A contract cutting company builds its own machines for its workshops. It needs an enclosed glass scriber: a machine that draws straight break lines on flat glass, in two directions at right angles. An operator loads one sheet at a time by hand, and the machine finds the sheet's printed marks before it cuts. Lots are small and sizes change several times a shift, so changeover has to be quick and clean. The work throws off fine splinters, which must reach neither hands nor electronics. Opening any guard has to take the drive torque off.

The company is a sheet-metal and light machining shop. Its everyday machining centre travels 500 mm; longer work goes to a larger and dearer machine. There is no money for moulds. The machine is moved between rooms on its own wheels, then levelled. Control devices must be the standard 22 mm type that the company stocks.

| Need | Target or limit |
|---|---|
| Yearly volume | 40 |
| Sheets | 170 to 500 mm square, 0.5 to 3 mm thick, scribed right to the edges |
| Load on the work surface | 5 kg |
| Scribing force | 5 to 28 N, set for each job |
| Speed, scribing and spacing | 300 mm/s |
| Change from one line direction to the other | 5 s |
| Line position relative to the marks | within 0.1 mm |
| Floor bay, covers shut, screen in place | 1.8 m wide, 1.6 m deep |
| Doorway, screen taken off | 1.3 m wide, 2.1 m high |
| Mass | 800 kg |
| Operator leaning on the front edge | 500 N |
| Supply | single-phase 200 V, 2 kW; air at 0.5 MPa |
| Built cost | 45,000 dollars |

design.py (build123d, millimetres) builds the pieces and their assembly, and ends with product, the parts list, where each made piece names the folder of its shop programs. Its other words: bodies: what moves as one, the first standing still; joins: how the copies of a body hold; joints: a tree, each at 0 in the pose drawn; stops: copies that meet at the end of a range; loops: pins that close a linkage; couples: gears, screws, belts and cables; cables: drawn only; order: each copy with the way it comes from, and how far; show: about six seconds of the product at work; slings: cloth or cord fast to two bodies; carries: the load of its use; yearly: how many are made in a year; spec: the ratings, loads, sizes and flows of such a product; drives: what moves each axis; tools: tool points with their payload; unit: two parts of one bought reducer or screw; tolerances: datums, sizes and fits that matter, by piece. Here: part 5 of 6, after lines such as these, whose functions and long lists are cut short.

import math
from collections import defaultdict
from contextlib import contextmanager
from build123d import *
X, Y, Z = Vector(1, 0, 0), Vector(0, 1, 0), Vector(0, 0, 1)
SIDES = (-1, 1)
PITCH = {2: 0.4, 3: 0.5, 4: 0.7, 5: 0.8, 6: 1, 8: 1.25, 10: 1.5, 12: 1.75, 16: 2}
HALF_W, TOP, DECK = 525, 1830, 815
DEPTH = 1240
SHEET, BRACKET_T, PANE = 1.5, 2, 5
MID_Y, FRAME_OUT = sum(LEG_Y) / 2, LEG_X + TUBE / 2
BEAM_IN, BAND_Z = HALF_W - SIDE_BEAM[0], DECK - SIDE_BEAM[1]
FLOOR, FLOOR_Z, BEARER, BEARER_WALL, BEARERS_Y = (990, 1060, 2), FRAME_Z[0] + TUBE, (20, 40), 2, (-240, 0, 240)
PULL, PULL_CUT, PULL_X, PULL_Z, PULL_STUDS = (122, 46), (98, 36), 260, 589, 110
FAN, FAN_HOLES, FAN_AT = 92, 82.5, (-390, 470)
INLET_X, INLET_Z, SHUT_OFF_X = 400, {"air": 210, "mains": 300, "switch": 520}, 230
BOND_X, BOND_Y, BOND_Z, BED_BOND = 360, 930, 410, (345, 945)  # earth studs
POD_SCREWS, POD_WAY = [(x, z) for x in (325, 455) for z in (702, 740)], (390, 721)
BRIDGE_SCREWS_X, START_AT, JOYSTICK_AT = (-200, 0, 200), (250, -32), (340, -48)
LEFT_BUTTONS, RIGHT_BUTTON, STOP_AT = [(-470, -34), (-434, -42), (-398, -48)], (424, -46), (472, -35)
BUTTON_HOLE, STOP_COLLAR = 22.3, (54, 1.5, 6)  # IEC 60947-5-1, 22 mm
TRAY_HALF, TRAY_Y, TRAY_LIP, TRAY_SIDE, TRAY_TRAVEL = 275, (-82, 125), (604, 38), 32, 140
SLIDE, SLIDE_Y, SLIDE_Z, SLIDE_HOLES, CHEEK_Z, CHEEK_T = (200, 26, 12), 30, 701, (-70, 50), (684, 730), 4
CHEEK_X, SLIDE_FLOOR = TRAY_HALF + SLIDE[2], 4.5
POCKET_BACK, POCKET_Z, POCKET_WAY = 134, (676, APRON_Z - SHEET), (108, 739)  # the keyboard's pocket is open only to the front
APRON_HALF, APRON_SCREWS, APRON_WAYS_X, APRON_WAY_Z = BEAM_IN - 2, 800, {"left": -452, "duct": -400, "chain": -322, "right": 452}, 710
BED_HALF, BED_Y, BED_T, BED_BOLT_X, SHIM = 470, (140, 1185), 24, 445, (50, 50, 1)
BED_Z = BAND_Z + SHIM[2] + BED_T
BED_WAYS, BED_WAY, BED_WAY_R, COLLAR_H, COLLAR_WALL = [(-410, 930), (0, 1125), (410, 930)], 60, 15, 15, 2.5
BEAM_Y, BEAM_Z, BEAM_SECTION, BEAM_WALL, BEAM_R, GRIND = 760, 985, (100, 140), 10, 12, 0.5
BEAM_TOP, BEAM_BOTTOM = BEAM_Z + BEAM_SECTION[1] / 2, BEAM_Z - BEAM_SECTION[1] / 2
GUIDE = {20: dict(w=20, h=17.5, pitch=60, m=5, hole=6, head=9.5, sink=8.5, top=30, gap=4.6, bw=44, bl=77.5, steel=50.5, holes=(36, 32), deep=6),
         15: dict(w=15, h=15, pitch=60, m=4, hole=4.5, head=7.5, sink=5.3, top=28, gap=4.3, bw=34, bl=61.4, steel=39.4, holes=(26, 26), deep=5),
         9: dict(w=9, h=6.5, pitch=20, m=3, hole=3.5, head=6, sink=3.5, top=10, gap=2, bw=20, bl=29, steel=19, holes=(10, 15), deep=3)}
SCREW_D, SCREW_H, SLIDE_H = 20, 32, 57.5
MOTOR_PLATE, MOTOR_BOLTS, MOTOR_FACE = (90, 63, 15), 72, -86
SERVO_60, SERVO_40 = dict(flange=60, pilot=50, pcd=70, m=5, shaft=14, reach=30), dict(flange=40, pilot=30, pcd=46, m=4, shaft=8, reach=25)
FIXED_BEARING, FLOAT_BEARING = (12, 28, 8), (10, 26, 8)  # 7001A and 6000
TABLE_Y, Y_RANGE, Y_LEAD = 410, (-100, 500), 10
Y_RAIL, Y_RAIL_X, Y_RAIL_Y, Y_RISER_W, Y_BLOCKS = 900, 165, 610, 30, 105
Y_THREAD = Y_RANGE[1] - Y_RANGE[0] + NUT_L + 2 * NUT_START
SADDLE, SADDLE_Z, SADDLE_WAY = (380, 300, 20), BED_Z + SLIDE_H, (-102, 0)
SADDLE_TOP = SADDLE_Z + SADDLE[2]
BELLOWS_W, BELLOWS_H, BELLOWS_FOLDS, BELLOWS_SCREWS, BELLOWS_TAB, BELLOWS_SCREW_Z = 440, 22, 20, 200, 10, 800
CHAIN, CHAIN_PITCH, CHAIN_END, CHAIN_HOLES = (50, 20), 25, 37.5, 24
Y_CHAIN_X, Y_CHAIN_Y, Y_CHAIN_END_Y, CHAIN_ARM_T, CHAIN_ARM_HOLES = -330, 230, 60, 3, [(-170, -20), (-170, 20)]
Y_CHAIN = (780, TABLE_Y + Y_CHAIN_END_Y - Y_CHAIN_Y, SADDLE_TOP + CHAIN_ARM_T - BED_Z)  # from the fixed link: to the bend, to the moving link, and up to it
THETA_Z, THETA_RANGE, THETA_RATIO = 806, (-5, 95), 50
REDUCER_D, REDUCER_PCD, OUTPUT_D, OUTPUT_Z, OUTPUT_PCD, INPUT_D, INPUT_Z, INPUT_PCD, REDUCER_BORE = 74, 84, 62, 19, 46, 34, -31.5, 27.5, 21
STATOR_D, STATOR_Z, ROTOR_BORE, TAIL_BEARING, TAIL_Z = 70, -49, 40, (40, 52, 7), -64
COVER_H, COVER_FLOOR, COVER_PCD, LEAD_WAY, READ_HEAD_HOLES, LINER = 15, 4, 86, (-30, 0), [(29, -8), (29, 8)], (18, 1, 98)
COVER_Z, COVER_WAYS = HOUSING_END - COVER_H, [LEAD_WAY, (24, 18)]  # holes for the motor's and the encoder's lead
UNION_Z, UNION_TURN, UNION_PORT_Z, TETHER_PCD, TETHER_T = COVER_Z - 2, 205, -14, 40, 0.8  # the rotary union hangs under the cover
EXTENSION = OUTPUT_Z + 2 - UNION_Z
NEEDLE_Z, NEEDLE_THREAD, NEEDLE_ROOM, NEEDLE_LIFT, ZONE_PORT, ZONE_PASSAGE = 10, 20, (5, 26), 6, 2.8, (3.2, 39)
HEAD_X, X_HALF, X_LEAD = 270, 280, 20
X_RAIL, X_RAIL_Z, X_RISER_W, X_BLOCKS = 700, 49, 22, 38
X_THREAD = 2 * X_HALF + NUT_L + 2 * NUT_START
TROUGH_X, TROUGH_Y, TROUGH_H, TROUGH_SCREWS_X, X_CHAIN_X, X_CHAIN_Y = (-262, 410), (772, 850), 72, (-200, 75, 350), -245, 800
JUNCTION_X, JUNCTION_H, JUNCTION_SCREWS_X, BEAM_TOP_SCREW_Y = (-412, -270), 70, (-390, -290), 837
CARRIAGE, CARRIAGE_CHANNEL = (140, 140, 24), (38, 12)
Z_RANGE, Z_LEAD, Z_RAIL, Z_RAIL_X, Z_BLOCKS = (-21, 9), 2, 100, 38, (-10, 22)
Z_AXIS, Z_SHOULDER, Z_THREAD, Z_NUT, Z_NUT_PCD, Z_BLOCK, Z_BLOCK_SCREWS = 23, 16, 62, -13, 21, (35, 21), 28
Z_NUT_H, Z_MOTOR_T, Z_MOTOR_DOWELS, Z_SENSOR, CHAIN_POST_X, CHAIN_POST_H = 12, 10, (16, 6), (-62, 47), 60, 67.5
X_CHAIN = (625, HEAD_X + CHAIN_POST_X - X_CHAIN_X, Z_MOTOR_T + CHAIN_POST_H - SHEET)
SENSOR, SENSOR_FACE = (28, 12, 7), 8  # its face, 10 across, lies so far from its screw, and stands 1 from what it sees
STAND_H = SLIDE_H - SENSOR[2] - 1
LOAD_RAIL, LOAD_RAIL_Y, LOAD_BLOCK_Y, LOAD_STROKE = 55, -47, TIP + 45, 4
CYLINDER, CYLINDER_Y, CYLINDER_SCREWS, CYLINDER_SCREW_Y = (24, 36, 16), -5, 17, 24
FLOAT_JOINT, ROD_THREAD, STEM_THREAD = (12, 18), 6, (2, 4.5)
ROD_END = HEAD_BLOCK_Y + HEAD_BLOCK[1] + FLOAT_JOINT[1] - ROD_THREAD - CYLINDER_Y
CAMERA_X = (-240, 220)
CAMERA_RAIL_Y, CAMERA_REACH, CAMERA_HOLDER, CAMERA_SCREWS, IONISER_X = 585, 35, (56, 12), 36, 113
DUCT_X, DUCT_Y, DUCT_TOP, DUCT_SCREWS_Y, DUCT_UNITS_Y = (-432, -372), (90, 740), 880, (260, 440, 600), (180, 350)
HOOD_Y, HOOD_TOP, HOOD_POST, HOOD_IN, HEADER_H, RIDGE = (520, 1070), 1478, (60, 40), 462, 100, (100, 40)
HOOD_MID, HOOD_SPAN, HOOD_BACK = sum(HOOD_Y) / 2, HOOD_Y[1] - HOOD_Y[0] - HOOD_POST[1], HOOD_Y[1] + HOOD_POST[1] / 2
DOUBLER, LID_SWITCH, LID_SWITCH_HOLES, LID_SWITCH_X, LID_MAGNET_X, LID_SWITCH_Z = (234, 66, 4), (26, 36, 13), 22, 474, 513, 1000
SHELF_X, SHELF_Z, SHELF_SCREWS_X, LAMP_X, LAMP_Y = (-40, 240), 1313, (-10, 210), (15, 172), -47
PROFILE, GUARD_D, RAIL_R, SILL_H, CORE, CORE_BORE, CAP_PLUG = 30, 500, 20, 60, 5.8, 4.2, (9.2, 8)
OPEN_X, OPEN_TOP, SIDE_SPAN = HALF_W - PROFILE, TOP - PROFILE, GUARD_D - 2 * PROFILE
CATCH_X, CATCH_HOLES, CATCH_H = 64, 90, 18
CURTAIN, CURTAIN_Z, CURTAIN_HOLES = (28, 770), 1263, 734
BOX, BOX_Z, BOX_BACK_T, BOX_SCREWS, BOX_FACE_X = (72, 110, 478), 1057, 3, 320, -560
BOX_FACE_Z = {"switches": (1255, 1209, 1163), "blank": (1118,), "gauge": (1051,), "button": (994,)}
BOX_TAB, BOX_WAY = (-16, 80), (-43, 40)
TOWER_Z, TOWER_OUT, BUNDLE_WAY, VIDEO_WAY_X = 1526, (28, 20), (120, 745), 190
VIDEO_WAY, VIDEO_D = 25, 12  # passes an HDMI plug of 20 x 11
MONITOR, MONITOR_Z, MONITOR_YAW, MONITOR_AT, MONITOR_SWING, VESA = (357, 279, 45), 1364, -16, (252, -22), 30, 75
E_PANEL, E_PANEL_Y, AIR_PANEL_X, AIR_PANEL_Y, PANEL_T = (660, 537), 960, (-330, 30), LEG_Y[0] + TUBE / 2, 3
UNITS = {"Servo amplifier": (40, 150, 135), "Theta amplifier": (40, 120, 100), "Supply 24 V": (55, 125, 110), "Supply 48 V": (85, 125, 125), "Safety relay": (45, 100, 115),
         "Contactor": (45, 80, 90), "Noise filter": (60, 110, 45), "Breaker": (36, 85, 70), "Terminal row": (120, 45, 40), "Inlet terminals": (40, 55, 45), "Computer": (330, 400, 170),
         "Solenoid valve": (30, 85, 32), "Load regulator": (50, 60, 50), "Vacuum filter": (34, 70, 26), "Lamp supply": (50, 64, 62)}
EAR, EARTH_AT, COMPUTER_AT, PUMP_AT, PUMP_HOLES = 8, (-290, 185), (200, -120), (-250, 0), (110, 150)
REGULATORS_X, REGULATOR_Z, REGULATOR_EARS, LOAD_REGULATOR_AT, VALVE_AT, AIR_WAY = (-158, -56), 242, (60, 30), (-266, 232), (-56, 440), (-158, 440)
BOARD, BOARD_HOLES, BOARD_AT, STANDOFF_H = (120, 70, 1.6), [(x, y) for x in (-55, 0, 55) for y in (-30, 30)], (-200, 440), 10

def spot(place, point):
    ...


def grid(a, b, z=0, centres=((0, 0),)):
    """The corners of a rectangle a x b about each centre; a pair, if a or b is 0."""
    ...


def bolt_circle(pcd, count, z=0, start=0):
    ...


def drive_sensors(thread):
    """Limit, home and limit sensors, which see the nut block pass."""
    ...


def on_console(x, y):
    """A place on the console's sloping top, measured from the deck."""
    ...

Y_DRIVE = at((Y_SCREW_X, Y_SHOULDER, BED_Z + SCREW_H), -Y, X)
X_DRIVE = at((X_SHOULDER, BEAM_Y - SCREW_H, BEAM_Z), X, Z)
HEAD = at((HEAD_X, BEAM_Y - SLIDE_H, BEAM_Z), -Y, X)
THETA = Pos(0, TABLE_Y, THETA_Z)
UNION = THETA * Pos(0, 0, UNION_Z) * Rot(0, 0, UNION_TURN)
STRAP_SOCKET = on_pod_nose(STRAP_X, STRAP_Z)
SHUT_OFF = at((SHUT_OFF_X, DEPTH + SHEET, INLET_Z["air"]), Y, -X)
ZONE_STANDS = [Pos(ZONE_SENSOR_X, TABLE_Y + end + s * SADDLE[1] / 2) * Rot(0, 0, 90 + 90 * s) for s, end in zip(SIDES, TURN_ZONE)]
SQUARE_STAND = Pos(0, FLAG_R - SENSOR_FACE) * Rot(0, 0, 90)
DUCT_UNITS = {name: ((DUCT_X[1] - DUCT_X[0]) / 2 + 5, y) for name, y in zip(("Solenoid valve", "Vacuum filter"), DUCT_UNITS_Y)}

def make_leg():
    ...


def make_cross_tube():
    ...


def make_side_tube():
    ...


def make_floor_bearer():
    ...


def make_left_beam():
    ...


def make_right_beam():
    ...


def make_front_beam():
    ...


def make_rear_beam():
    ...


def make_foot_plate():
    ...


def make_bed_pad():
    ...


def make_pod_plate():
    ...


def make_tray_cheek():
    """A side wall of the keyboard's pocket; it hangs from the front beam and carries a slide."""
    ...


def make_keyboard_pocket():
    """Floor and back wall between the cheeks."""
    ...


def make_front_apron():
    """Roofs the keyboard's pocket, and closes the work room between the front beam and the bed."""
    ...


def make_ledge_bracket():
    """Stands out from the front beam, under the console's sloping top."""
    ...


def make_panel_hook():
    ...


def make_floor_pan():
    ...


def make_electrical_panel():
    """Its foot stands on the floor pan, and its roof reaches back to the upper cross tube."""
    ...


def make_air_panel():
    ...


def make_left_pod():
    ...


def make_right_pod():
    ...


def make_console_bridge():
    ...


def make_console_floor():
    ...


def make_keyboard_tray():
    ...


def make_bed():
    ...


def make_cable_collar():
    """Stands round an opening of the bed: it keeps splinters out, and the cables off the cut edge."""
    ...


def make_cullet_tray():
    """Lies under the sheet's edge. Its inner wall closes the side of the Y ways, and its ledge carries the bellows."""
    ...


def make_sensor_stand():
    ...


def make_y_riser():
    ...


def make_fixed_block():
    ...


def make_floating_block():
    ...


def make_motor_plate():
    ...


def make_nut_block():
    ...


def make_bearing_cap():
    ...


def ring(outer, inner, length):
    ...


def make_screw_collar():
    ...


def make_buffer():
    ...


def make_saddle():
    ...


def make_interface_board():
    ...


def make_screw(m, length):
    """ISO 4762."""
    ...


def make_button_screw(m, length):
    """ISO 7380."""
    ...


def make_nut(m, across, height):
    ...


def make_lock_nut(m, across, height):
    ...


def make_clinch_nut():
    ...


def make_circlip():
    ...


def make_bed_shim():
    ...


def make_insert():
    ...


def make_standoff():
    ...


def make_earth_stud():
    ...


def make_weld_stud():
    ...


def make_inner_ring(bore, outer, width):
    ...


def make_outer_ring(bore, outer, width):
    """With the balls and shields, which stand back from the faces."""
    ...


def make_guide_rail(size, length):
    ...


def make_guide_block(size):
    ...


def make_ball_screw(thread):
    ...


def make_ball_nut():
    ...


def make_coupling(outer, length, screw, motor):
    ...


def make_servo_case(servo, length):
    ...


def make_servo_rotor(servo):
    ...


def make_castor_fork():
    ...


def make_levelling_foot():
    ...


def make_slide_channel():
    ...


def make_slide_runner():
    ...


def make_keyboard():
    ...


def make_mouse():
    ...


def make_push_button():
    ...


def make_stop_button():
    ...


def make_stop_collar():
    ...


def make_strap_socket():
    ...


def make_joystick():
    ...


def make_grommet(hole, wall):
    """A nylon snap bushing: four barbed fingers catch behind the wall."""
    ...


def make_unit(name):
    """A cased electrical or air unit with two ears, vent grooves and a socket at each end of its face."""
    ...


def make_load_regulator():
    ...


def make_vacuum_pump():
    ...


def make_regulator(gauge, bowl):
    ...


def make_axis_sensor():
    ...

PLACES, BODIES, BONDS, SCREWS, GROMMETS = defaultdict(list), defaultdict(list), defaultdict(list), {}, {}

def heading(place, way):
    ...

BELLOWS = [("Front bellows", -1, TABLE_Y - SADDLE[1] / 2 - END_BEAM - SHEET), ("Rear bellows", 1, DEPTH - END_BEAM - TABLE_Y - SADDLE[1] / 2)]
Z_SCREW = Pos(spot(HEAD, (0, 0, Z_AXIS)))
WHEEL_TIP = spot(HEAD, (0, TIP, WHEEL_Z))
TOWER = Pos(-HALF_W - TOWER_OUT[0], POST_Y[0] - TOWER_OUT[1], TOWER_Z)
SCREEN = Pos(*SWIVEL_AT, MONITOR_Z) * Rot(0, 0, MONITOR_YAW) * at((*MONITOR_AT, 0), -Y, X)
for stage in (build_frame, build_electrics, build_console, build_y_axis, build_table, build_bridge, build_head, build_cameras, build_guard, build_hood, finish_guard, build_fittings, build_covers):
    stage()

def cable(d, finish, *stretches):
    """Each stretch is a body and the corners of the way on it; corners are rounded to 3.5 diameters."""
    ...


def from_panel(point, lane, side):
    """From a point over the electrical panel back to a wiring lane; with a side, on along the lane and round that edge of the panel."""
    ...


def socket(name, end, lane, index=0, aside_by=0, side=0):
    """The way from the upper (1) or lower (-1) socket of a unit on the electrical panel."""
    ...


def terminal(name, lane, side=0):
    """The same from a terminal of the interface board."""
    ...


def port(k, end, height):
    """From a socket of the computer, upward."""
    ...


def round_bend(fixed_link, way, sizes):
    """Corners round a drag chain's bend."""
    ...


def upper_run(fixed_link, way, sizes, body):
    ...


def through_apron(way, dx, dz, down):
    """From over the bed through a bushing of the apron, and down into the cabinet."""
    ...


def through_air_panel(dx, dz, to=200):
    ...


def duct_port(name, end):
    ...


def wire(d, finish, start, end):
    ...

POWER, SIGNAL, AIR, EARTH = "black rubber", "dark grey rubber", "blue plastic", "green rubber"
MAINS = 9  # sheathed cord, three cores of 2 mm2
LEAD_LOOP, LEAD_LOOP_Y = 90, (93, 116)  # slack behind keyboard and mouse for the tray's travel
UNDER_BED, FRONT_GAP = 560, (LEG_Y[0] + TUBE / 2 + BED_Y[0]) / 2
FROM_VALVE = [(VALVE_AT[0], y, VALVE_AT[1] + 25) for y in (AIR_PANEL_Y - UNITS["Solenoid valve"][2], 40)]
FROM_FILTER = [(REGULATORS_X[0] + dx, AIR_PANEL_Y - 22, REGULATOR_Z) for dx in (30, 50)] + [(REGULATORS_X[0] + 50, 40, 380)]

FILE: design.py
def wire_panel():
    switch = lambda dx, lane: [(INLET_X + dx, DEPTH + SHEET - 50, INLET_Z["switch"]), (INLET_X + dx, lane, INLET_Z["switch"])]
    amplifiers = [("Servo amplifier", 0), ("Servo amplifier", 1), ("Servo amplifier", 2), ("Theta amplifier", 0)]
    cord = [(INLET_X, DEPTH + 260, 5), (INLET_X, DEPTH + 100, 5), (INLET_X, DEPTH + 100, INLET_Z["mains"]), (INLET_X, 1080, INLET_Z["mains"])]
    wire(10, POWER, cord, socket("Inlet terminals", -1, 1080, 0, -7))
    wire(MAINS, POWER, socket("Inlet terminals", 1, 1120), switch(5, 1120))
    wire(MAINS, POWER, switch(-5, 1120), socket("Breaker", 1, 1120))
    wire(MAINS, POWER, socket("Breaker", -1, 1100), socket("Noise filter", -1, 1100))
    wire(MAINS, POWER, socket("Noise filter", 1, 1120, 0, 10), socket("Contactor", -1, 1120))
    wire(MAINS, POWER, socket("Noise filter", 1, 1215, 0, -10), socket("Terminal row", -1, 1215))
    wire(MAINS, POWER, socket("Contactor", 1, 1160, 0, 11), socket("Supply 48 V", -1, 1160))
    wire(MAINS, POWER, socket("Terminal row", -1, 1172, 0, -20), socket("Supply 24 V", -1, 1172))
    for k in range(3):
        wire(MAINS, POWER, socket("Contactor", 1, 1205 - 10 * k, 0, 7 * k - 11), socket("Servo amplifier", -1, 1205 - 10 * k, k, -8))
    wire(6, POWER, socket("Supply 48 V", 1, 1135), socket("Theta amplifier", -1, 1135, 0, -8))
    for k, (name, index) in enumerate(amplifiers):
        wire(5, SIGNAL, socket(name, -1, 1165 - 6 * k, index, 9, 1), port(k, 1, 400))
        wire(4, POWER, socket("Supply 24 V", 1, 1128, 0, 16 - 4 * k), socket(name, -1, 1128, index, 2))  # control power
    wire(MAINS, POWER, socket("Terminal row", 1, 1228, 0, -20, 1), port(4, 1, 400))
    wire(MAINS, POWER, socket("Terminal row", 1, 1120, side=-1), [(PUMP_AT[0], MID_Y + y, FLOOR_Z + FLOOR[2] + 80) for y in (110, 170)])
    wire(4, POWER, socket("Supply 24 V", 1, 1115, 0, -4), socket("Safety relay", -1, 1115, 0, 10))
    wire(4, POWER, socket("Supply 24 V", 1, 1125, 0, -12), terminal("supply", 1125))
    wire(4, POWER, socket("Safety relay", -1, 1110), socket("Contactor", 1, 1110, 0, -15))  # coil and feedback contact
    wire(5, SIGNAL, socket("Safety relay", -1, 1135, 0, -10, 1), port(8, 1, 400))  # status
    wire(5, SIGNAL, terminal("computer", 1060, 1), port(5, 1, 400))
    wire(4, POWER, terminal("fan", 1178), [(FAN_AT[0], y, FAN_AT[1]) for y in (DEPTH - 23, 1178)])
    torque_off = [("Safety relay", 0), *amplifiers[::-1]]
    for (a, i), (b, j) in zip(torque_off, torque_off[1:]):
        wire(4, SIGNAL, socket(a, 1, 1128, i, 0.3 * UNITS[a][0]), socket(b, 1, 1128, j, -0.3 * UNITS[b][0]))


def wire_earth():
    wire(4, EARTH, socket("Inlet terminals", -1, 1040, 0, 4), from_panel((*EARTH_AT, 14), 1040, 0))
    wire(4, EARTH, socket("Inlet terminals", -1, 1230, 0, 10), socket("Terminal row", -1, 1230, 0, 35))
    earth = socket("Terminal row", 1, 1060, 0, 35, -1)
    earth.append((earth[-1][0], BOND_Y, BOND_Z))
    lead = lambda stud: [spot(stud, Z * 12), spot(stud, Z * 50)]
    for tip, clear in map(lead, BONDS["cabinet"]):
        wire(3, EARTH, earth, [tip, (clear.X, BOND_Y, clear.Z)])
    way_x, way_y = BED_WAYS[2]
    for k, start in enumerate([[(*BED_BOND, BED_Z + 14), (*BED_BOND, BED_Z + 50)], *map(lead, BONDS["hood"])]):
        wire(3, EARTH, earth, [*start, *((way_x - 18 + 4 * k, way_y + 15, z) for z in (BED_Z + 50, BOND_Z))])
    for body, lid, ridge in zip(("left lid", "right lid"), BONDS["lid"], BONDS["ridge"]):  # a slack loop past each lid's hinges
        cable(3, EARTH, (body, *lead(lid)), ("frame", *lead(ridge)[::-1]))
    socket_end, x = [spot(Pos(0, 0, DECK) * STRAP_SOCKET, -Z * depth) for depth in (16, 38)], -POD_WAY[0] - 6
    wire(3, EARTH, earth, [*socket_end, (x, -40, POD_WAY[1]), (x, FRONT_GAP, POD_WAY[1]), (x, FRONT_GAP, BOND_Z)])


def wire_table():
    way_x, way_y = BED_WAYS[1]

    def over_roof(x, y, way):
        """Down through the bed's rear opening, and over the left edge of the electrical panel's roof to a socket."""
        return [(x, y, 620), (way[2][0], y, 620), *way[2::-1]]

    def along_bed(x, way):
        over = BED_Z + COLLAR_H + 10
        return [(x, way_y - 80, BED_Z + 3), (x, way_y - 45, over), (x, way_y + 10, over), *over_roof(x, way_y + 10, way)]

    for d, finish, back, dx in ((7, POWER, 64, -7), (6, SIGNAL, 89, 7)):
        x, y, z = spot(Y_DRIVE, (-40, 0, MOTOR_FACE - back))
        cable(d, finish, ("frame", (x, y, z), (way_x - dx, y, z), (way_x - dx, way_y - 15, z), *over_roof(way_x - dx, way_y - 15, socket("Servo amplifier", 1, 1168, 2, dx, -1))))
    for k, p in enumerate(drive_sensors(Y_THREAD)):
        x, y, _ = spot(Y_DRIVE, p)
        lane = way_x + 22 - 4 * k
        cable(2.5, SIGNAL, ("frame", (x - 6, y, BED_Z + 3), (lane, y, BED_Z + 3), *along_bed(lane, socket("Servo amplifier", 1, 1142, 2, side=-1))))
    for k, stand in enumerate(ZONE_STANDS):
        (x, y, _), z, lane = stand.position, BED_Z + STAND_H + 3, way_x - 16 - 4 * k
        cable(2.5, SIGNAL, ("frame", (x + SENSOR[0] / 2, y, z), (lane, y, z), (lane, y, BED_Z + 3), *along_bed(lane, socket("Safety relay", 1, 1145, 0, 10, -1))))
    low, high = BED_Z + CHAIN[1] / 2, SADDLE_TOP + CHAIN_ARM_T + CHAIN[1] / 2
    hole_x, top, front = DUCT_X[0] + 20, DUCT_TOP + 70, BED_Y[0] + 25
    valve, vacuum_filter = ([duct_port(name, s) for s in SIDES] for name in DUCT_UNITS)
    from_filter = [vacuum_filter[1], (*vacuum_filter[1][:2], top + 15), (hole_x, DUCT_SCREWS_Y[1] + 2, top + 15), (hole_x, DUCT_SCREWS_Y[1] + 2, 770), (hole_x + 30, front, 750), (Y_CHAIN_X - 12, front, low)]
    under = lambda dy, *way: [(SADDLE_WAY[0], TABLE_Y + dy, z) for z in (high, way[0].Z)] + list(way)
    up_to = lambda hole, z: [spot(THETA, (*hole, low - THETA_Z)), spot(THETA, (*hole, z))]
    square = Vector(-SENSOR[1] / 2, TABLE_Y + SQUARE_STAND.position.Y, SADDLE_TOP + STAND_H + 3)
    lanes = [(8, AIR, -12, from_filter, under(-12, *(spot(UNION, (r, 0, UNION_PORT_Z)) for r in (58, 12)))),
             (5, POWER, 3, socket("Theta amplifier", 1, 1190, 0, -7, -1), under(3, *up_to(LEAD_WAY, STATOR_Z - 5))),
             (4, SIGNAL, 10, socket("Theta amplifier", 1, 1183, 0, 7, -1), under(10, *up_to(COVER_WAYS[1], COVER_Z + COVER_FLOOR + 5))),
             (2.5, SIGNAL, 15, socket("Safety relay", 1, 1195, 0, 8, -1), [(SADDLE_WAY[0] - 30, TABLE_Y + 15, high), (square.X - 55, square.Y, high), square - X * 25, square])]
    for d, finish, dx, start, end in lanes:
        x = Y_CHAIN_X + dx
        feed = [] if finish == AIR else [(x, 860, UNDER_BED), *through_apron("chain", x - APRON_WAYS_X["chain"], -4, UNDER_BED)[::-1], (x, Y_CHAIN_Y - 20, low)]
        cable(d, finish, ("frame", *start, *feed, *round_bend((x, Y_CHAIN_Y, low), Y, Y_CHAIN)), ("saddle", (x, TABLE_Y + Y_CHAIN_END_Y, high), (x, TABLE_Y + dx, high), *end))
    upper_run((Y_CHAIN_X, Y_CHAIN_Y, low), Y, Y_CHAIN, "saddle")
    cable(8, AIR, ("frame", valve[1], (*valve[1][:2], top + 20), (*vacuum_filter[0][:2], top + 20), vacuum_filter[0]))
    pump = (PUMP_AT[0], MID_Y - 75)
    cable(8, AIR, ("frame", valve[0], (*valve[0][:2], top + 20), (hole_x, DUCT_SCREWS_Y[0], top + 20), (hole_x, DUCT_SCREWS_Y[0], APRON_WAY_Z), *through_apron("duct", -5, 0, 420),
                   (*pump, 420), (*pump, FLOOR_Z + FLOOR[2] + 160)))


def wire_bridge():
    way_x, way_y = BED_WAYS[0]
    low, high = BEAM_TOP + SHEET + CHAIN[1] / 2, BEAM_TOP + Z_MOTOR_T + CHAIN_POST_H + CHAIN[1] / 2
    tube_x, motor_y, motor_z = HEAD_X - 30, Z_SCREW.position.Y + 30, BEAM_TOP + Z_MOTOR_T
    sensor = spot(HEAD, (Z_SENSOR[0], Z_SENSOR[1] + SENSOR[0] / 2, CARRIAGE[2] + BRACKET_T + 3))
    lanes = [(5, POWER, -15, socket("Servo amplifier", 1, 1158, 1, -7, -1), [(HEAD_X, 750, motor_z + 59), (HEAD_X, motor_y, motor_z + 59)]),
             (5, SIGNAL, -5, socket("Servo amplifier", 1, 1158, 1, 7, -1), [(HEAD_X, 750, motor_z + 84), (HEAD_X, motor_y, motor_z + 84)]),
             (4, AIR, 5, FROM_VALVE + through_air_panel(0, 8), [(tube_x, BEAM_Y, high)],  # from here the tube bows freely to the cylinder on the Z slide
              ("lift", (tube_x, Z_SCREW.position.Y, high), (tube_x, WHEEL_TIP.Y, high), (HEAD_X, WHEEL_TIP.Y, BEAM_TOP), (HEAD_X, WHEEL_TIP.Y, BEAM_Z + CYLINDER_Y + CYLINDER[1] + 10))),
             (2.5, SIGNAL, 15, socket("Servo amplifier", 1, 1139, 1, side=-1), [(sensor.X, sensor.Y, high), sensor])]
    for d, finish, dy, start, end, *onward in lanes:
        x, y = way_x + 15 + dy / 1.5, X_CHAIN_Y + dy
        cable(d, finish, ("frame", *start, (x, way_y, UNDER_BED), (x, way_y, low + 12), (x, y, low + 12), (X_CHAIN_X - 40, y, low), *round_bend((X_CHAIN_X, y, low), X, X_CHAIN)),
              ("carriage", (HEAD_X + CHAIN_POST_X, y, high), (end[0][0], y, high), *end), *onward)
    upper_run((X_CHAIN_X, X_CHAIN_Y, low), X, X_CHAIN, "carriage")
    for d, finish, back, dx in ((7, POWER, 44, -7), (6, SIGNAL, 69, 7)):
        x, y, z = spot(X_DRIVE, (0, 40, MOTOR_FACE - back))
        lane, drop = -BED_HALF - 12 - dx / 1.5, 860 + dx
        wire(d, finish, [(x, y, z), (x, y - 50, z), (lane, y - 50, drop), (lane, way_y + dx, drop), (way_x - 15, way_y + dx, drop), (way_x - 15, way_y + dx, UNDER_BED)],
             socket("Servo amplifier", 1, 1150, 0, dx, -1))
    for k, p in enumerate(drive_sensors(X_THREAD)):
        x, y, z = spot(X_DRIVE, p) - Y * (2 + 2.6 * k)
        out, over = -X_RAIL / 2 - 18, BEAM_TOP + JUNCTION_H + 10
        wire(2.5, SIGNAL, [(x - 14, BEAM_Y - 3, z + 3), (x - 24, y, z + 9), (out, y, z + 9), (out, y, over), (out - 25, way_y + 16 + 3 * k, over), (out - 25, way_y + 16 + 3 * k, UNDER_BED)],
             socket("Servo amplifier", 1, 1136, side=-1))
    way_x, way_y = BED_WAYS[2]
    seat, y = BEAM_TOP + CAMERA_HOLDER[1], CAMERA_RAIL_Y - CAMERA_REACH
    for k, (x, lamp) in enumerate(zip(CAMERA_X, LAMP_X)):
        down = way_x - 18 + 9 * k
        cable(7, POWER, ("frame", (x, y, seat + 184), (x, y, 1300), (x, way_y - 80, 1195), (down, way_y, 1195), (down, way_y, 450), *port(6 + k, 1, 450)[::-1]))
        cable(4, POWER, ("frame", (x, y + 40, seat + 40), (x, y + 68, seat + 40), (x, y + 68, 1200), (lamp, HOOD_BACK - 150, SHELF_Z + 20), (lamp, HOOD_BACK - 76, SHELF_Z + 20)))
        wire(4, POWER, [(lamp + 20, HOOD_BACK - 72, SHELF_Z + 8), (lamp + 20, HOOD_BACK - 110, SHELF_Z + 8), (lamp + 20, HOOD_BACK - 110, 1180), (down + 20, way_y, 1180), (down + 20, way_y, UNDER_BED)],
             terminal("lamps", 1070 + 6 * k, 1))
    for finish, drop, y, source in ((POWER, 6, way_y + 15, terminal("ioniser", 1070, 1)), (AIR, 12, way_y - 15, FROM_FILTER + through_air_panel(6, 6))):
        z = BEAM_TOP - PROFILE - drop
        wire(4, finish, [(IONISER_X + 14, CAMERA_RAIL_Y, z), (BED_HALF + 12, CAMERA_RAIL_Y, z), (BED_HALF + 12, y, z), (way_x, y, 860), (way_x, y, UNDER_BED)], source)


def wire_guard():
    for s, way in zip(SIDES, ("left", "right")):
        x = s * POD_WAY[0]
        joystick, start = (spot(Pos(0, 0, DECK) * on_console(s * c[0], c[1]), -Z * depth) for c, depth in ((JOYSTICK_AT, 45), (START_AT, 28)))
        cable(5, SIGNAL, ("frame", joystick, (joystick.X, -36, POD_WAY[1]), (x, -36, POD_WAY[1]), (x, FRONT_GAP, POD_WAY[1]), (x, FRONT_GAP, 480), *port(4 + s, -1, 480)[::-1]))
        for dy in (-2, 2):  # each button's two wires join the pod's cable at the joystick's terminals
            end = joystick + Y * dy
            cable(2, SIGNAL, ("frame", start + Y * dy, (start.X + s * 12, dy - 30, 774), (s * (JOYSTICK_AT[0] - 20), dy - 30, 774), end))
            for c in LEFT_BUTTONS if s < 0 else []:
                lead = spot(Pos(0, dy, DECK) * on_console(*c), -Z * 28)
                cable(2, SIGNAL, ("frame", lead, (lead.X, lead.Y, 754), (end.X + s * 14, end.Y, 754), end))
        x, y = s * (LID_SWITCH_X + 5), HOOD_MID - HOOD_SPAN / 2 + LID_SWITCH[2] / 2
        door, curtain, lid = (through_apron(way, s * dx, dz, 540 + dz + dx) for dx, dz in ((5, -2), (-5, -2), (0, 4)))
        guards = [[(s * CATCH_X, 23, OPEN_TOP - 8), (s * CATCH_X, 70, OPEN_TOP + 1), (s * (OPEN_X - 6), 70, OPEN_TOP + 1), (s * (OPEN_X - 6), 70, 850), (*door[0][:2], 800), *door],
                  [(s * (OPEN_X - 17), 48, CURTAIN_Z - CURTAIN[1] / 2), (s * (OPEN_X - 17), 48, 840), (*curtain[0][:2], 790), *curtain],
                  [(x, y, LID_SWITCH_Z - LID_SWITCH[1] / 2), (x, y, 900), (lid[0][0], y, 850), (lid[0][0], y, lid[0][2]), *lid[1:]]]
        for k, run in enumerate(guards):
            wire(4, SIGNAL, run, socket("Safety relay", 1, 1200 + 4 * k, 0, -2 * s * (k + 1), s))
    for k, (s, x, y) in enumerate(((-1, -40, 71), (1, 226, 50))):  # keyboard and mouse: their leads lie slack in the pocket, and leave by the cheeks
        out = [(s * reach, *POCKET_WAY) for reach in (CHEEK_X - 20, CHEEK_X + 22)]
        (near, far), turn = LEAD_LOOP_Y, x - s * LEAD_LOOP
        loop = [(*p, SLIDE_Z + 2) for p in ((x, y), (x, near), (turn, near), (turn, far), ((x + turn) / 2, far))]
        cable(3, SIGNAL, ("tray", *loop), ("frame", *out, (*out[1][:2], 430), *port(6 + k, -1, 430)[::-1]))
    for c, depth, dz in ((STOP_AT, 45 - STOP_COLLAR[1], -3), (RIGHT_BUTTON, 28, 3)):  # stop and reset
        lead, x, z = spot(Pos(0, 0, DECK) * on_console(*c), -Z * depth), POD_WAY[0] + 7, POD_WAY[1] + dz
        wire(4, POWER, [lead, (lead.X, -38, 745), (x, -38, z), (x, FRONT_GAP + dz, z), (x, FRONT_GAP + dz, 520 + dz)], socket("Safety relay", 1, 1170 + dz, 0, -11 + dz, 1))

    x, y, (way_y, way_z) = BOX_WAY[0] - HALF_W, BOX_WAY[1], BUNDLE_WAY
    (upper, middle, lower), _, (gauge,), (button,) = BOX_FACE_Z.values()
    pole = TOWER.position - Z * 16
    tower = [pole, pole - Z * 25, (-HALF_W - 5, 12, 1460), (-HALF_W - 5, 14, 1360), (x, y + 6, 1320)]
    valve = (VALVE_AT[0], AIR_PANEL_Y - UNITS["Solenoid valve"][2], VALVE_AT[1] - 25)
    regulator = [(REGULATORS_X[1] + dx, AIR_PANEL_Y - 22, REGULATOR_Z) for dx in (30, 60)]
    bundle = [(5, POWER, (0, 6), tower, terminal("tower", 1080, 1)), (6, POWER, (-6, 0), [(BOX_FACE_X, 32, middle), (x - 6, 85, middle), (x - 6, y, 930)], port(1, -1, 460)),
              (4, POWER, (6, 0), [(BOX_FACE_X, 28, button), (x + 6, 60, button), (x + 6, y, 930)], port(2, -1, 450)),
              (4, POWER, (0, -6), [(BOX_FACE_X, 26, gauge), (x, 70, gauge), (x, y - 6, 930)], [*regulator, (regulator[1][0], 40, 380), *through_air_panel(-8, 0, 140)])]
    suction, hole = duct_port("Vacuum filter", 1), (DUCT_X[0] + 20, DUCT_SCREWS_Y[1] - 4.5)
    sensed = [(upper, (0, 0), FROM_FILTER + through_air_panel(8, 0, 140)), (middle, (5, 5), FROM_VALVE + through_air_panel(0, 0, 140)),  # supply, scribing load and vacuum
              (lower, (5, -5), [suction, (*suction[:2], DUCT_TOP + 55), (*hole, DUCT_TOP + 55), (*hole, 750), *through_apron("duct", 5, 4, 500)])]
    bundle += [(4, POWER, (dx, dy), [(BOX_FACE_X, 32, z - 6), (x + dx, 95, z - 6), (x + dx, y + dy, 930)], source) for z, (dx, dy), source in sensed]
    for z in (upper, lower):
        cable(4, POWER, ("frame", (BOX_FACE_X, 32, z), (BOX_FACE_X, 62, z), (BOX_FACE_X + 6, 62, middle), (BOX_FACE_X + 6, 32, middle)))
    for d, finish, (dx, dy), start, end in bundle:
        cable(d, finish, ("frame", *start, (x + dx, y + dy, 790), (x + 1.6 * dx + 8, y + dy, 710 + dy), (x + 1.6 * dx + 4, way_y + dx - 15, 710 + dy), (x + 4, way_y + dx, way_z + dy),
                          (-BEAM_IN + 8, way_y + dx, way_z + dy), *((DUCT_X[0] - 9, way_y - 4 + 2 * dx + dy, z) for z in (710, 500)), *end[::-1]))
    inlet, command, outlet = ([(LOAD_REGULATOR_AT[0] + dx, AIR_PANEL_Y - 22, z) for z in (LOAD_REGULATOR_AT[1] + UNITS["Load regulator"][1] / 2, rise)]
                              for dx, rise in ((14, 345), (-14, AIR_WAY[1] - 6), (0, 370)))
    wire(4, AIR, [*regulator, (*regulator[1][:2], inlet[1][2])], inlet)
    cable(4, AIR, ("frame", *outlet, (outlet[1][0] + 50, 34, valve[2]), (valve[0], 34, valve[2]), valve))
    wire(4, SIGNAL, [*command, (AIR_WAY[0] - 6, *command[1][1:]), through_air_panel(-6, -6)[1]], port(0, -1, 420))
    ports = [(px + s * 30, AIR_PANEL_Y - 22, REGULATOR_Z) for px in REGULATORS_X for s in SIDES]
    cable(6, AIR, ("frame", *ports[1:3]))
    z, (x, y, _) = INLET_Z["air"], ports[0]
    cable(6, AIR, ("frame", *(spot(SHUT_OFF, (-reach, 0, 22)) for reach in (30, 80)), (INLET_X - 55, DEPTH + 72, z), (INLET_X, DEPTH + 72, z), (INLET_X, DEPTH + 12, z)))
    cable(6, AIR, ("frame", (INLET_X, DEPTH, z), (INLET_X, 200, z), (-370, 200, z), (-370, y, 180), (x - 42, y, 180), (x - 42, y, REGULATOR_Z), ports[0]))
    wire(4, SIGNAL, [(VALVE_AT[0] - 15, 82, VALVE_AT[1] - 8), (AIR_WAY[0], 82, AIR_WAY[1] - 8), (AIR_WAY[0], 200, AIR_WAY[1] - 8)], terminal("load valve", 1090, 1))
    x, down = sum(DUCT_X) / 2 + 5, through_apron("duct", 5, -4, 510)
    wire(4, SIGNAL, [(x, DUCT_UNITS_Y[0] - 42, DUCT_TOP + 14), (x, 75, DUCT_TOP + 14), (x, 75, 790), (*down[0][:2], 790), *down], terminal("vacuum valve", 1085, 1))
    plug, x, y, way = spot(SCREEN, (-90, -70, -MONITOR[2])), VIDEO_WAY_X, HOOD_Y[0], (BED_WAYS[2][0] + 15, BED_WAYS[2][1] - 15)
    cable(VIDEO_D, SIGNAL, ("monitor", plug, plug + heading(SCREEN, -Z) * 12),
          ("frame", (600, 300, 1275), (545, 380, 1245), (545, 490, 1275), (545, y, 1500), (370, y, 1488), (280, y, 1522), (x, y, 1522), (x, y, 1330), (way[0], y, 1330), (*way, 1330),
           (*way, 440), *port(9, 1, 440)[::-1]))


for stage in (wire_panel, wire_earth, wire_table, wire_bridge, wire_guard):
    stage()


# ---------------------------------------------------------------- parts list

def made(material, finish, *names, **more):
    return {name: {"folder": name.lower().replace(" ", "_"), "material": material, "finish": finish, **more} for name in names}

def bought(what, material, finish, grams, threads=None, **more):
    return {"bought": what, "material": material, "finish": finish, "grams": grams, **({"threads": threads} if threads else {}), **more}


def thread(m, points, run, male=False, pitch=None):
    return [{"male": male, "d": m, "pitch": pitch or PITCH[m], "from": Vector(p), "to": Vector(p) + run} for p in points]


def guide_set(name, size, length, rail_grams, block_grams):
    g, what = GUIDE[size], f"profile rail and carriage {size}, {length} long"
    return {f"{name} rail": bought(what, "bearing steel", "ground steel", rail_grams),
            f"{name} guide block": bought(what, "bearing steel", "ground steel", block_grams, thread(g["m"], grid(*g["holes"], g["top"]), -Z * g["deep"]))}


def parts_of(what, material, *parts):
    """The parts of one bought unit: (name, finish, grams) and its threads, if any."""
    return {name: bought(what, material, *rest) for name, *rest in parts}


def placed(name, shape):
    return [place * shape for place in PLACES[name]]


def placed_screws(name):
    kind, m, length = SCREWS[name]
    return placed(name, (make_screw if kind == "Screw" else make_button_screw)(m, length))


S235, DC01, AL, EXTRUDED, STAINLESS = "mild steel S235", "steel DC01", "aluminium 6061-T6", "aluminium 6063-T6", "stainless steel 304"
BLACK, GREY, SLATE, ANODISED = "#17171a paint", "#b4bdc9 paint", "#5b6078 paint", "aluminium"
O = [(0, 0, 0)]
NECK = thread(22, O, -Z * 12, True, 1.5)

PIECES = {
    **made(S235, BLACK, "Leg", "Cross tube", "Side tube", "Left beam", "Right beam", "Front beam", "Rear beam", "Foot plate", "Bed pad", "Pod plate", "Tray cheek", "Air panel"),
    **made(S235, "#3c3f4c paint", "Bed", "Column"),
    **made(S235, "#8d8e98 paint", "Beam"),
    **made(S235, SLATE, "Hood post", "Hood foot", "Hood header", "Hood ridge", "Post boss", "Lid boss"),
    **made(S235, "blackened steel", "Y riser", "X riser", "Bearing cap"),
    **made(S235, "zinc steel", "Chain arm", "Chain post", "Strike plate", "Side box back"),
    **made("galvanised steel DX51D", "zinc steel", "Floor pan", "Electrical panel"),
    **made(DC01, GREY, "Front panel", "Side cover", "Rear cover", "Tail cover", "Side box", "Jamb"),
    **made(DC01, "#747a96 paint", "Hood lid", "Hood wall"),
    **made(DC01, SLATE, "Lamp shelf", "Junction cover"),
    **made(DC01, BLACK, "Console bridge", "Console floor"),
    **made(DC01, "#4a5563 paint", "Keyboard tray"),
    **made(STAINLESS, "stainless steel", "Service duct", "Chain trough", "Door handle", "Hose liner"),
    **made("stainless steel 303", "stainless steel", "Screw collar", "Z collar", "Holder joint"),
    **made("steel C45", "blackened steel", "Rotor shaft"),
    **made("tool steel O1", "blackened steel", "Wheel holder"),
    **made(AL, ANODISED, "Fixed block", "Floating block", "Motor plate", "Nut block", "Saddle", "Theta housing", "Theta cover", "Backing plate", "Carriage", "Z bearing block",
           "Z nut block", "Z motor plate", "Z plate", "Cylinder spacer", "Head block", "Camera arm", "Monitor rail", "Table hub"),
    **made(AL, "dark grey anodised", "Vacuum table"),
    **made(AL, "black anodised", "Camera holder"),
    **made(EXTRUDED, ANODISED, "Guard post", "Long rail", "Short rail", "Low rail", "Sill", "Camera rail", "Pane clip"),
    **made("acrylic", "clear", "Door", "Side pane", "Rear pane", "Roof pane", "Flap stop"),
    **made("acrylic", "smoked grey clear", "Shield", "Shield flap", "Window"),
    **made("PA12", BLACK, "Left pod", "Right pod"),
    **made(S235, BLACK, "Floor bearer"),
    **made("rubber NBR", "black rubber", "Buffer"),
    **made("FR4", "green plastic", "Interface board"),
    **made(S235, "#747a96 paint", "Lid doubler"),
    **made(S235, "zinc steel", "Sensor pad"),
    **made(EXTRUDED, ANODISED, "Rear guard post"),
    **made(S235, BLACK, "Ledge bracket", "Panel hook"),
    **made(DC01, BLACK, "Keyboard pocket", "Front apron", "Cullet tray"),
    **made(S235, "zinc steel", "Sensor stand"),
    **made(S235, "blackened steel", "Z bearing cap"),
    **made(STAINLESS, "stainless steel", "Swivel retainer"),
    **made("acetal (POM)", "white plastic", "Locating pin", "Pin sleeve"),
    **made("PA12", "black plastic", "Cable collar"),

    **{name: {"bought": f"{'ISO4762' if kind == 'Screw' else 'ISO7380'} M{m}x{length}", "finish": "zinc steel"} for name, (kind, m, length) in SCREWS.items()},
    **{f"Nut M{m}": {"bought": f"ISO4032 M{m}"} for m in (3, 5, 16)},
    **{f"Dowel {size}": {"bought": f"ISO2338 {size}"} for size in ("2x10", "4x16", "6x16", "6x30", "8x24")},
    **{f"Bearing {size} {part} ring": {"bought": f"BEARING {size}"} for size in (6000, 684) for part in ("inner", "outer")},
    "Rod nut": {"bought": "ISO4035 M4"},
    "Socket nut": {"bought": "ISO4035 M8"},
    "Clinch nut": {"bought": "CLINCH M4"},
    "Set screw": {"bought": "ISO4026 M4x8"},
    "Insert": {"bought": "INSERT M5x8"},
    "Magnet": {"bought": "MAGNET 4x2"},
    "Flap magnet": {"bought": "MAGNET 6x3"},
    "O ring": {"bought": "ORING 14x2"},
    "Lid bumper": {"bought": "FOOT 16x3"},
    "Lock nut M12": bought("precision lock nut M12 x 1 with set screw", "steel", "blackened steel", 12, thread(12, O, Z * 8, pitch=1)),
    "Lock nut M6": bought("precision lock nut M6 x 0.75 with set screw", "steel", "blackened steel", 4, thread(6, O, Z * 5, pitch=0.75)),
    "Circlip": bought("shaft circlip DIN 471 10 x 1, groove 9.6 x 1.1", "spring steel", "blackened spring steel", 0.43),
    "Bed shim": bought("slotted machinery shim 50 x 50, 0.5 to 1.5 thick", STAINLESS, "stainless steel", 16),
    "Corner cap": bought("die-cast corner connector for 30 mm quarter-round profile", "aluminium", BLACK, 40),
    "Cap plug": bought("ribbed cover plug for the corner connector", "LDPE", "black plastic", 0.4),
    "Weld stud": bought("large-flange earth weld stud M5 x 12 with ring terminal, toothed washer and nut", S235, "copper plated steel", 4.5),
    "Slot nut": bought("T-slot nut, slot 6, M5", "steel", "zinc steel", 4, thread(5, [(0, 0, -2.1)], -Z * 5.9)),
    "Shoulder screw": bought("shoulder screw ISO 7379 8 x 10, M6", "alloy steel", "blackened steel", 11, thread(6, O, -Z * 11, True)),
    "Stem screw": bought("socket screw M2 x 4 with captive washer", "stainless steel", "stainless steel", 0.3, thread(2, O, -Z * 3.7, True)),
    "Thumb screw": bought("knurled thumb screw M5 x 20, with collar, head 20 x 11.5", "stainless steel", "stainless steel", 17, thread(5, O, -Z * 20, True)),
    "Needle screw": bought("knurled needle screw M6 with a nylon patch that seals and locks its thread", "brass", "nickel", 8,
                           thread(6, [(0, 0, -NEEDLE_LIFT - 1)], Z * NEEDLE_THREAD, True)),
    "Standoff": bought("hexagon standoff M3 x 10, male and female", "brass", "brass", 2, thread(3, O, -Z * 5, True) + thread(3, [(0, 0, STANDOFF_H)], -Z * 8)),
    "Earth stud": bought("earth stud M5 with toothed lock washer and ring terminal", "brass", "brass", 7, thread(5, O, -Z * 8, True)),
    "Panel nut": bought("panel nut M22 x 1.5", "PA6", "black plastic", 2, thread(22, O, Z * 5, pitch=1.5)),
    "Gusset": bought("die-cast gusset 40 x 40 for 30 mm profile", "aluminium", ANODISED, 22),

    **guide_set("Y", 20, Y_RAIL, 1990, 300),
    **guide_set("X", 15, X_RAIL, 1015, 180),
    **guide_set("Z", 9, Z_RAIL, 38, 16),
    **guide_set("Load", 9, LOAD_RAIL, 21, 16),
    **parts_of(f"ball screw and preloaded nut {SCREW_D} x {Y_LEAD}, thread {Y_THREAD} long", "bearing steel",
               ("Y ball screw", "bright steel", 1600, thread(12, [(0, 0, -36)], Z * 14, True, 1)), ("Y ball nut", "grey steel", 340)),
    **parts_of(f"ball screw and preloaded nut {SCREW_D} x {X_LEAD}, thread {X_THREAD} long", "bearing steel",
               ("X ball screw", "bright steel", 1500, thread(12, [(0, 0, -36)], Z * 14, True, 1)), ("X ball nut", "grey steel", 340)),
    **parts_of(f"ball screw and nut 8 x {Z_LEAD}, thread {Z_THREAD} long", "bearing steel",
               ("Z ball screw", "bright steel", 28, thread(6, [(0, 0, 24)], -Z * 9, True, 0.75)), ("Z ball nut", "grey steel", 20)),
    **parts_of("angular contact ball bearing 7001A 12 x 28 x 8, sealed, matched in pairs", "bearing steel", ("Bearing 7001 outer ring", "bright steel", 14), ("Bearing 7001 inner ring", "bright steel", 7)),
    **parts_of("angular contact ball bearing 706A 6 x 17 x 6, matched in pairs", "bearing steel", ("Bearing 706 outer ring", "bright steel", 4), ("Bearing 706 inner ring", "bright steel", 2)),
    **parts_of("thin section ball bearing 6808ZZ C3 40 x 52 x 7", "bearing steel", ("Tail bearing outer ring", "bright steel", 21), ("Tail bearing inner ring", "bright steel", 12)),
    "Coupling": bought("disc coupling with clamp hubs 34 x 35, bores 10 and 14, 4 N m", "aluminium", ANODISED, 75),
    "Z coupling": bought("disc coupling with clamp hubs 19 x 24, bores 4 and 8, 0.8 N m", "aluminium", ANODISED, 15),
    **parts_of("AC servo motor 200 V 400 W, 1.27 N m, 17-bit encoder", "aluminium", ("Y motor", BLACK, 1140), ("Y motor rotor", "bright steel", 160)),
    **parts_of("AC servo motor 200 V 200 W, 0.64 N m, 17-bit encoder", "aluminium", ("X motor", BLACK, 750), ("X motor rotor", "bright steel", 150)),
    **parts_of("AC servo motor 200 V 50 W, 0.16 N m, 17-bit encoder, 24 V brake", "aluminium", ("Z motor", BLACK, 470), ("Z motor rotor", "bright steel", 60)),
    **parts_of(f"strain wave reducer, hollow, size 20, {THETA_RATIO} to 1, 25 N m, with crossed roller bearing", "alloy steel", ("Reducer housing", "grey steel", 938),
               ("Reducer output", "bright steel", 276, thread(4, bolt_circle(OUTPUT_PCD, 8, OUTPUT_Z), -Z * 6)),
               ("Wave generator", "bright steel", 120, thread(3, bolt_circle(INPUT_PCD, 6, INPUT_Z), Z * 4.5))),
    **parts_of("frameless torque motor 70 x 10, bore 40, 48 V, 0.75 N m, Hall sensors", "electrical steel", ("Theta stator", "copper", 190), ("Theta rotor", "grey steel", 60)),
    **parts_of("magnetic ring encoder, bore 40, absolute multi-turn, 18 bit, 5 V", "steel", ("Encoder ring", "blackened steel", 18), ("Encoder head", "black plastic", 4)),
    **parts_of(f"low-friction air cylinder 10 x {LOAD_STROKE}", "aluminium", ("Load cylinder", ANODISED, 36),
               ("Load cylinder rod", "bright steel", 7, thread(4, [(0, 0, ROD_END)], Z * 12, True))),
    "Floating joint": bought("floating joint M4 for a cylinder rod, 0.5 mm and 5 degrees, 54 N", "steel", "nickel", 10,
                             thread(4, O, -Z * ROD_THREAD, True) + thread(4, [(0, 0, FLOAT_JOINT[1])], -Z * (ROD_THREAD + 2))),
    "Scribing wheel": bought("sintered diamond scribing wheel 2.5 x 0.65 +-0.005, bore 0.8, 125 degrees", "carbide", "dark grey steel", 0.02),
    "Wheel pin": bought("carbide axle pin 0.77 x 4.6", "carbide", "bright steel", 0.02),
    "Vacuum fitting": bought(f"threaded extension M10 x 1, male and female, {EXTENSION} long", "brass", "nickel", 90,
                             thread(10, O, Z * 6.5, True, 1) + thread(10, [(0, 0, -EXTENSION)], Z * 8, pitch=1)),
    **parts_of("rotary union on ball bearings for vacuum, M10 x 1 to a push-in elbow for 8 mm tube, with torque tether", "brass",
               ("Rotary union", "nickel", 32), ("Rotary union spindle", "nickel", 8, thread(10, O, Z * 6.5, True, 1))),
    "Y drag chain": bought("drag chain 50 x 20, pitch 25, radius 38, 37 links", "PA6", "black plastic", 325),
    "X drag chain": bought("drag chain 50 x 20, pitch 25, radius 38, 30 links", "PA6", "black plastic", 265),
    "Drag chain end": bought("drag chain 50 x 20, two end links with tie comb", "PA6", "black plastic", 18),
    **{name: bought(f"pleated way cover {BELLOWS_W} wide with a gliding stiffener in each pleat, {name.lower()}", "fabric", "black fabric", 650) for name, _, _ in BELLOWS},
    "Axis sensor": bought("flat inductive sensor 24 V, range 4 mm", "PBT", "#d8b020 plastic", 15),
    "Glass sheet": bought("glass sheet 500 x 500 x 1.1", "glass", "clear", 690, prop=True),
    **parts_of("alignment camera with focusing C-mount macro lens and coaxial lamp", "aluminium", ("Camera lens", BLACK, 240), ("Camera", "dark grey paint", 70), ("Lens knob", ANODISED, 4)),
    "Ioniser": bought("nozzle ioniser 24 V, fed with air", "stainless steel", "stainless steel", 110, thread(5, O, Z * 8, True)),

    **parts_of("swivel castor, plate 90 x 90, 60 x 35 polyurethane, 250 kg", "steel", ("Castor fork", "zinc steel", 700), ("Castor wheel", "black plastic", 200)),
    "Levelling foot": bought("levelling foot M16 x 100, pad 60", "steel", "zinc steel", 400, thread(16, [(0, 0, 26)], Z * 94, True)),
    "Recessed pull": bought("recessed pull 122 x 46 with two M3 studs", "zinc", "chrome", 150, thread(3, grid(PULL_STUDS, 0), -Z * 7, True)),
    **parts_of(f"ball bearing slide 200 long, travel {TRAY_TRAVEL}, with hold-in and hold-out detents of 8 N", "steel",
               ("Slide channel", "zinc steel", 130, thread(4, [(x, 0, 0) for x in SLIDE_HOLES], Z * SLIDE_FLOOR)),
               ("Slide runner", "zinc steel", 90, thread(4, [(x, 0, SLIDE[2]) for x in SLIDE_HOLES], -Z * 7.4))),
    **parts_of("stop hinge 48 x 48, opens 100 degrees", "aluminium", ("Hinge fixed leaf", ANODISED, 12), ("Hinge moving leaf", ANODISED, 8)),
    **parts_of("stop hinge 28 x 32, opens 100 degrees", "stainless steel", ("Flap hinge fixed leaf", "stainless steel", 10), ("Flap hinge moving leaf", "stainless steel", 7)),
    **parts_of("gas spring with eyes 8/18, stroke 200, length 485, 200 N", "steel", ("Gas spring tube", BLACK, 170), ("Gas spring rod", "blackened steel", 100)),
    "Tube plug": bought("ribbed tube plug 60 x 40", "LDPE", "black plastic", 9),
    **{name: bought(f"nylon snap bushing (cable grommet) for a {hole} mm hole, {wall} mm panel", "PA6", "black plastic", round(hole**2 / 350, 1))
       for name, (hole, wall) in GROMMETS.items()},
    "Video grommet": bought("slit grommet for a 25 mm hole, 12 mm cable, 3 mm panel", "rubber", "black rubber", 3),
    "Door switch": bought("magnetic catch 12 N with two-channel safety switch 24 V", "PA6", "grey plastic", 45),
    "Door catch": bought("magnetic catch 12 N", "PA6", "white plastic", 35),
    "Lid switch": bought("coded magnetic safety switch 24 V, two channels, range 7 mm", "PBT", "red plastic", 30),
    "Lid magnet": bought("coded magnet for the safety switch", "PBT", "red plastic", 20),
    "Light curtain": bought("safety light curtain 770 long, 24 V", "aluminium", "#b9b8cf paint", 800),
    **parts_of("signal tower 30 mm, two tiers, 24 V 2 W, on pole and bracket", "PC", ("Tower pole", ANODISED, 160), ("Tower blue lens", "#6fa8c8 plastic", 15), ("Tower amber lens", "#e0a060 plastic", 15)),
    **parts_of("monitor arm with torque hinge, VESA 75", "aluminium", ("Arm base", "#9a9ca4 paint", 450), ("Arm head", "#9a9ca4 paint", 1100)),
    **parts_of("15-inch LCD monitor 12 V 25 W", "ABS", ("Monitor", "#b8bdc4 plastic", 2500, thread(4, grid(VESA, VESA, -MONITOR[2]), Z * 8)), ("Monitor screen", "#1c1c24 plastic", 300)),
    "Keyboard": bought("USB keyboard", "ABS", "black plastic", 750),
    "Mouse": bought("USB mouse", "ABS", "dark grey plastic", 90),

    **{f"{colour.title()} button": bought(f"push button 22 mm, {colour}, 24 V", "PA6", f"{colour} plastic", 25, NECK) for colour in ("green", "white", "red")},
    "Stop button": bought("emergency stop button 22 mm, 40 mm head, 2 NC", "PA6", "red plastic", 60, NECK),
    "Stop collar": bought("guard collar 54 mm for a 22 mm mushroom head", "PA6", "#e6dfc4 plastic", 6),
    "Strap socket": bought("wrist strap earthing point, 4 mm, with 1 megohm resistor", "brass", "#d8d070 plastic", 9, thread(8, O, -Z * 16, True)),
    "Joystick": bought("joystick switch 22 mm, four ways, 24 V", "PA6", "black plastic", 70, NECK),
    **parts_of("digital pressure switch 24 V, panel mounting", "PBT", ("Pressure switch", "grey plastic", 40, NECK), ("Pressure display", "#1c1c30 plastic", 1)),
    "Blanking plug": bought("square blanking plug 22 mm", "PA6", "#9a9ca8 plastic", 8, NECK),
    "Panel gauge": bought("pressure gauge 29 mm, 0 to 1 MPa, panel mounting", "brass", "chrome", 45, NECK),
    "Main switch": bought("rotary main switch 250 V 20 A, two poles", "PA6", "red plastic", 130, NECK),
    "Cable gland": bought("cable gland M22 for 10 mm cord", "PA6", "black plastic", 15, NECK),
    "Air inlet": bought("bulkhead push-in union for 6 mm tube", "brass", "nickel", 60, NECK),
    "Fan": bought("fan 92 x 25, 24 V 3 W", "PBT", "black plastic", 95, thread(4, grid(FAN_HOLES, FAN_HOLES), Z * 25)),
    "Servo amplifier": bought("servo amplifier 200 V, 2.8 A, 9 A peak, with 24 V control supply input and safe torque off", "PC", "light grey plastic", 1000),
    "Theta amplifier": bought("servo amplifier 48 V, 10 A, 25 A peak, with 24 V control supply input and safe torque off", "PC", "dark grey plastic", 450),
    "Supply 24 V": bought("enclosed power supply 24 V 10 A", "aluminium", ANODISED, 900),
    "Supply 48 V": bought("enclosed power supply 48 V 10 A, 20 A peak", "aluminium", ANODISED, 1500),
    "Safety relay": bought("configurable safety relay 24 V, 20 inputs, monitored reset, 4 safety outputs, status port", "PA6", "yellow plastic", 240),
    "Contactor": bought("contactor 20 A, coil 24 V", "PA6", "grey plastic", 380),
    "Noise filter": bought("mains filter 250 V 16 A", "steel", "zinc steel", 450),
    "Breaker": bought("earth leakage circuit breaker 250 V 15 A, two poles", "PA6", "white plastic", 220),
    "Terminal row": bought("terminal strip 250 V 20 A with earth terminals", "PA6", "grey plastic", 220),
    "Inlet terminals": bought("mains terminal block 250 V 30 A, two poles and protective earth", "PA6", "grey plastic", 80),
    "Computer": bought("industrial computer 200 V 250 W with motion, image and I/O boards", "steel", "light grey paint", 11000),
    "Lamp supply": bought("LED lamp controller 24 V 5 W", "aluminium", "light grey paint", 200),
    "Vacuum pump": bought("diaphragm vacuum pump 200 V 120 W, on rubber mounts", "aluminium", "grey paint", 7000),
    "Vacuum filter": bought("in-line vacuum filter for 8 mm tube", "PC", "#c8505a plastic", 45),
    "Solenoid valve": bought("3/2 solenoid valve 24 V 1.5 W", "aluminium", "light grey plastic", 130),
    "Shut off valve": bought("lockable air shut-off and dump valve G1/8", "aluminium", "dark grey paint", 200),
    "Filter regulator": bought("air filter regulator with gauge, 0.85 MPa", "aluminium", "light grey paint", 300),
    "Precision regulator": bought("precision air regulator with gauge, 0.01 to 0.8 MPa", "aluminium", "light grey paint", 280),
    "Load regulator": bought("electro-pneumatic regulator 24 V 3 W, 0.005 to 0.5 MPa for 0 to 10 V", "aluminium", "dark grey paint", 250),
}

if __name__ == "__main__":
    assembly = Compound(children=[
        *placed("Leg", make_leg()),  # Leg
        *placed("Cross tube", make_cross_tube()),  # Cross tube
        *placed("Panel hook", make_panel_hook()),  # Panel hook
        *placed("Weld stud", make_weld_stud()),  # Weld stud
        *placed("Side tube", make_side_tube()),  # Side tube
        *placed("Foot plate", make_foot_plate()),  # Foot plate
        *placed("Bed pad", make_bed_pad()),  # Bed pad
        *placed("Left beam", make_left_beam()),  # Left beam
        *placed("Right beam", make_right_beam()),  # Right beam
        *placed("Floor bearer", make_floor_bearer()),  # Floor bearer
        *placed("Front beam", make_front_beam()),  # Front beam
        *placed("Rear beam", make_rear_beam()),  # Rear beam
        *placed("Pod plate", make_pod_plate()),  # Pod plate
        *placed("Tray cheek", make_tray_cheek()),  # Tray cheek
        *placed("Keyboard pocket", make_keyboard_pocket()),  # Keyboard pocket
        *placed("Ledge bracket", make_ledge_bracket()),  # Ledge bracket
        *placed("Grommet 30x4", make_grommet(30, 4)),  # Grommet 30x4
        *placed("Grommet 30x3", make_grommet(30, 3)),  # Grommet 30x3
        *placed("Grommet 30x5", make_grommet(30, 5)),  # Grommet 30x5
        *placed("Castor fork", make_castor_fork()),  # Castor fork
        *placed("Castor wheel", ring(60, 10, 35)),  # Castor wheel
        *placed("Levelling foot", make_levelling_foot()),  # Levelling foot
        *placed("Nut M16", make_nut(16, 24, 14.8)),  # Nut M16
        *placed("Electrical panel", make_electrical_panel()),  # Electrical panel
        *placed("Clinch nut", make_clinch_nut()),  # Clinch nut
        *placed("Servo amplifier", make_unit("Servo amplifier")),  # Servo amplifier
        *placed("Theta amplifier", make_unit("Theta amplifier")),  # Theta amplifier
        *placed("Supply 48 V", make_unit("Supply 48 V")),  # Supply 48 V
        *placed("Supply 24 V", make_unit("Supply 24 V")),  # Supply 24 V
        *placed("Safety relay", make_unit("Safety relay")),  # Safety relay
        *placed("Contactor", make_unit("Contactor")),  # Contactor
        *placed("Noise filter", make_unit("Noise filter")),  # Noise filter
        *placed("Breaker", make_unit("Breaker")),  # Breaker
        *placed("Inlet terminals", make_unit("Inlet terminals")),  # Inlet terminals
        *placed("Terminal row", make_unit("Terminal row")),  # Terminal row
        *placed("Earth stud", make_earth_stud()),  # Earth stud
        *placed("Nut M5", make_nut(5, 8, 4.7)),  # Nut M5
        *placed("Standoff", make_standoff()),  # Standoff
        *placed("Interface board", make_interface_board()),  # Interface board
        *placed("Air panel", make_air_panel()),  # Air panel
        *placed("Shut off valve", make_regulator(0, 0)),  # Shut off valve
        *placed("Filter regulator", make_regulator(34, 55)),  # Filter regulator
        *placed("Precision regulator", make_regulator(42, 0)),  # Precision regulator
        *placed("Load regulator", make_load_regulator()),  # Load regulator
        *placed("Solenoid valve", make_unit("Solenoid valve")),  # Solenoid valve
        *placed("Floor pan", make_floor_pan()),  # Floor pan
        *placed("Computer", make_unit("Computer")),  # Computer
        *placed("Vacuum pump", make_vacuum_pump()),  # Vacuum pump
        *placed("Slide channel", make_slide_channel()),  # Slide channel
        *placed("Slide runner", make_slide_runner()),  # Slide runner
        *placed("Console bridge", make_console_bridge()),  # Console bridge
        *placed("Console floor", make_console_floor()),  # Console floor
        *placed("Green button", make_push_button()),  # Green button
        *placed("Panel nut", make_nut(22, 27, 5)),  # Panel nut
        *placed("Left pod", make_left_pod()),  # Left pod
        *placed("Insert", make_insert()),  # Insert
        *placed("Joystick", make_joystick()),  # Joystick
        *placed("White button", make_push_button()),  # White button
        *placed("Strap socket", make_strap_socket()),  # Strap socket
        *placed("Socket nut", make_nut(8, 13, 4)),  # Socket nut
        *placed("Right pod", make_right_pod()),  # Right pod
        *placed("Stop collar", make_stop_collar()),  # Stop collar
        *placed("Stop button", make_stop_button()),  # Stop button
        *placed("Keyboard tray", make_keyboard_tray()),  # Keyboard tray
        *placed("Keyboard", make_keyboard()),  # Keyboard
        *placed("Mouse", make_mouse()),  # Mouse
        *placed("Bed shim", make_bed_shim()),  # Bed shim
        *placed("Bed", make_bed()),  # Bed
        *placed("Front apron", make_front_apron()),  # Front apron
        *placed("Cable collar", make_cable_collar()),  # Cable collar
        *placed("Y riser", make_y_riser()),  # Y riser
        *placed("Y rail", make_guide_rail(20, Y_RAIL)),  # Y rail
        *placed("Y guide block", make_guide_block(20)),  # Y guide block
        *placed("Axis sensor", make_axis_sensor()),  # Axis sensor
        *placed("Y ball screw", make_ball_screw(Y_THREAD)),  # Y ball screw
        *placed("Y ball nut", make_ball_nut()),  # Y ball nut
        *placed("Nut block", make_nut_block()),  # Nut block
        *placed("Buffer", make_buffer()),  # Buffer
        *placed("Fixed block", make_fixed_block()),  # Fixed block
        *placed("Bearing 7001 outer ring", make_outer_ring(*FIXED_BEARING)),  # Bearing 7001 outer ring
        *placed("Bearing 7001 inner ring", make_inner_ring(*FIXED_BEARING)),  # Bearing 7001 inner ring
        *placed("Screw collar", make_screw_collar()),  # Screw collar
        *placed("Lock nut M12", make_lock_nut(12, 19, 8)),  # Lock nut M12
        *placed("Bearing cap", make_bearing_cap()),  # Bearing cap
        *placed("Coupling", make_coupling(34, 35, 10, 14)),  # Coupling
        *placed("Floating block", make_floating_block()),  # Floating block
        *placed("Bearing 6000 outer ring", make_outer_ring(*FLOAT_BEARING)),  # Bearing 6000 outer ring
        *placed("Bearing 6000 inner ring", make_inner_ring(*FLOAT_BEARING)),  # Bearing 6000 inner ring
        *placed("Circlip", make_circlip()),  # Circlip
        *placed("Motor plate", make_motor_plate()),  # Motor plate
        *placed("Y motor", make_servo_case(SERVO_60, 100)),  # Y motor
        *placed("Y motor rotor", make_servo_rotor(SERVO_60)),  # Y motor rotor
        *placed("Saddle", make_saddle()),  # Saddle
        *placed("Sensor stand", make_sensor_stand()),  # Sensor stand
        *placed("Cullet tray", make_cullet_tray()),  # Cullet tray
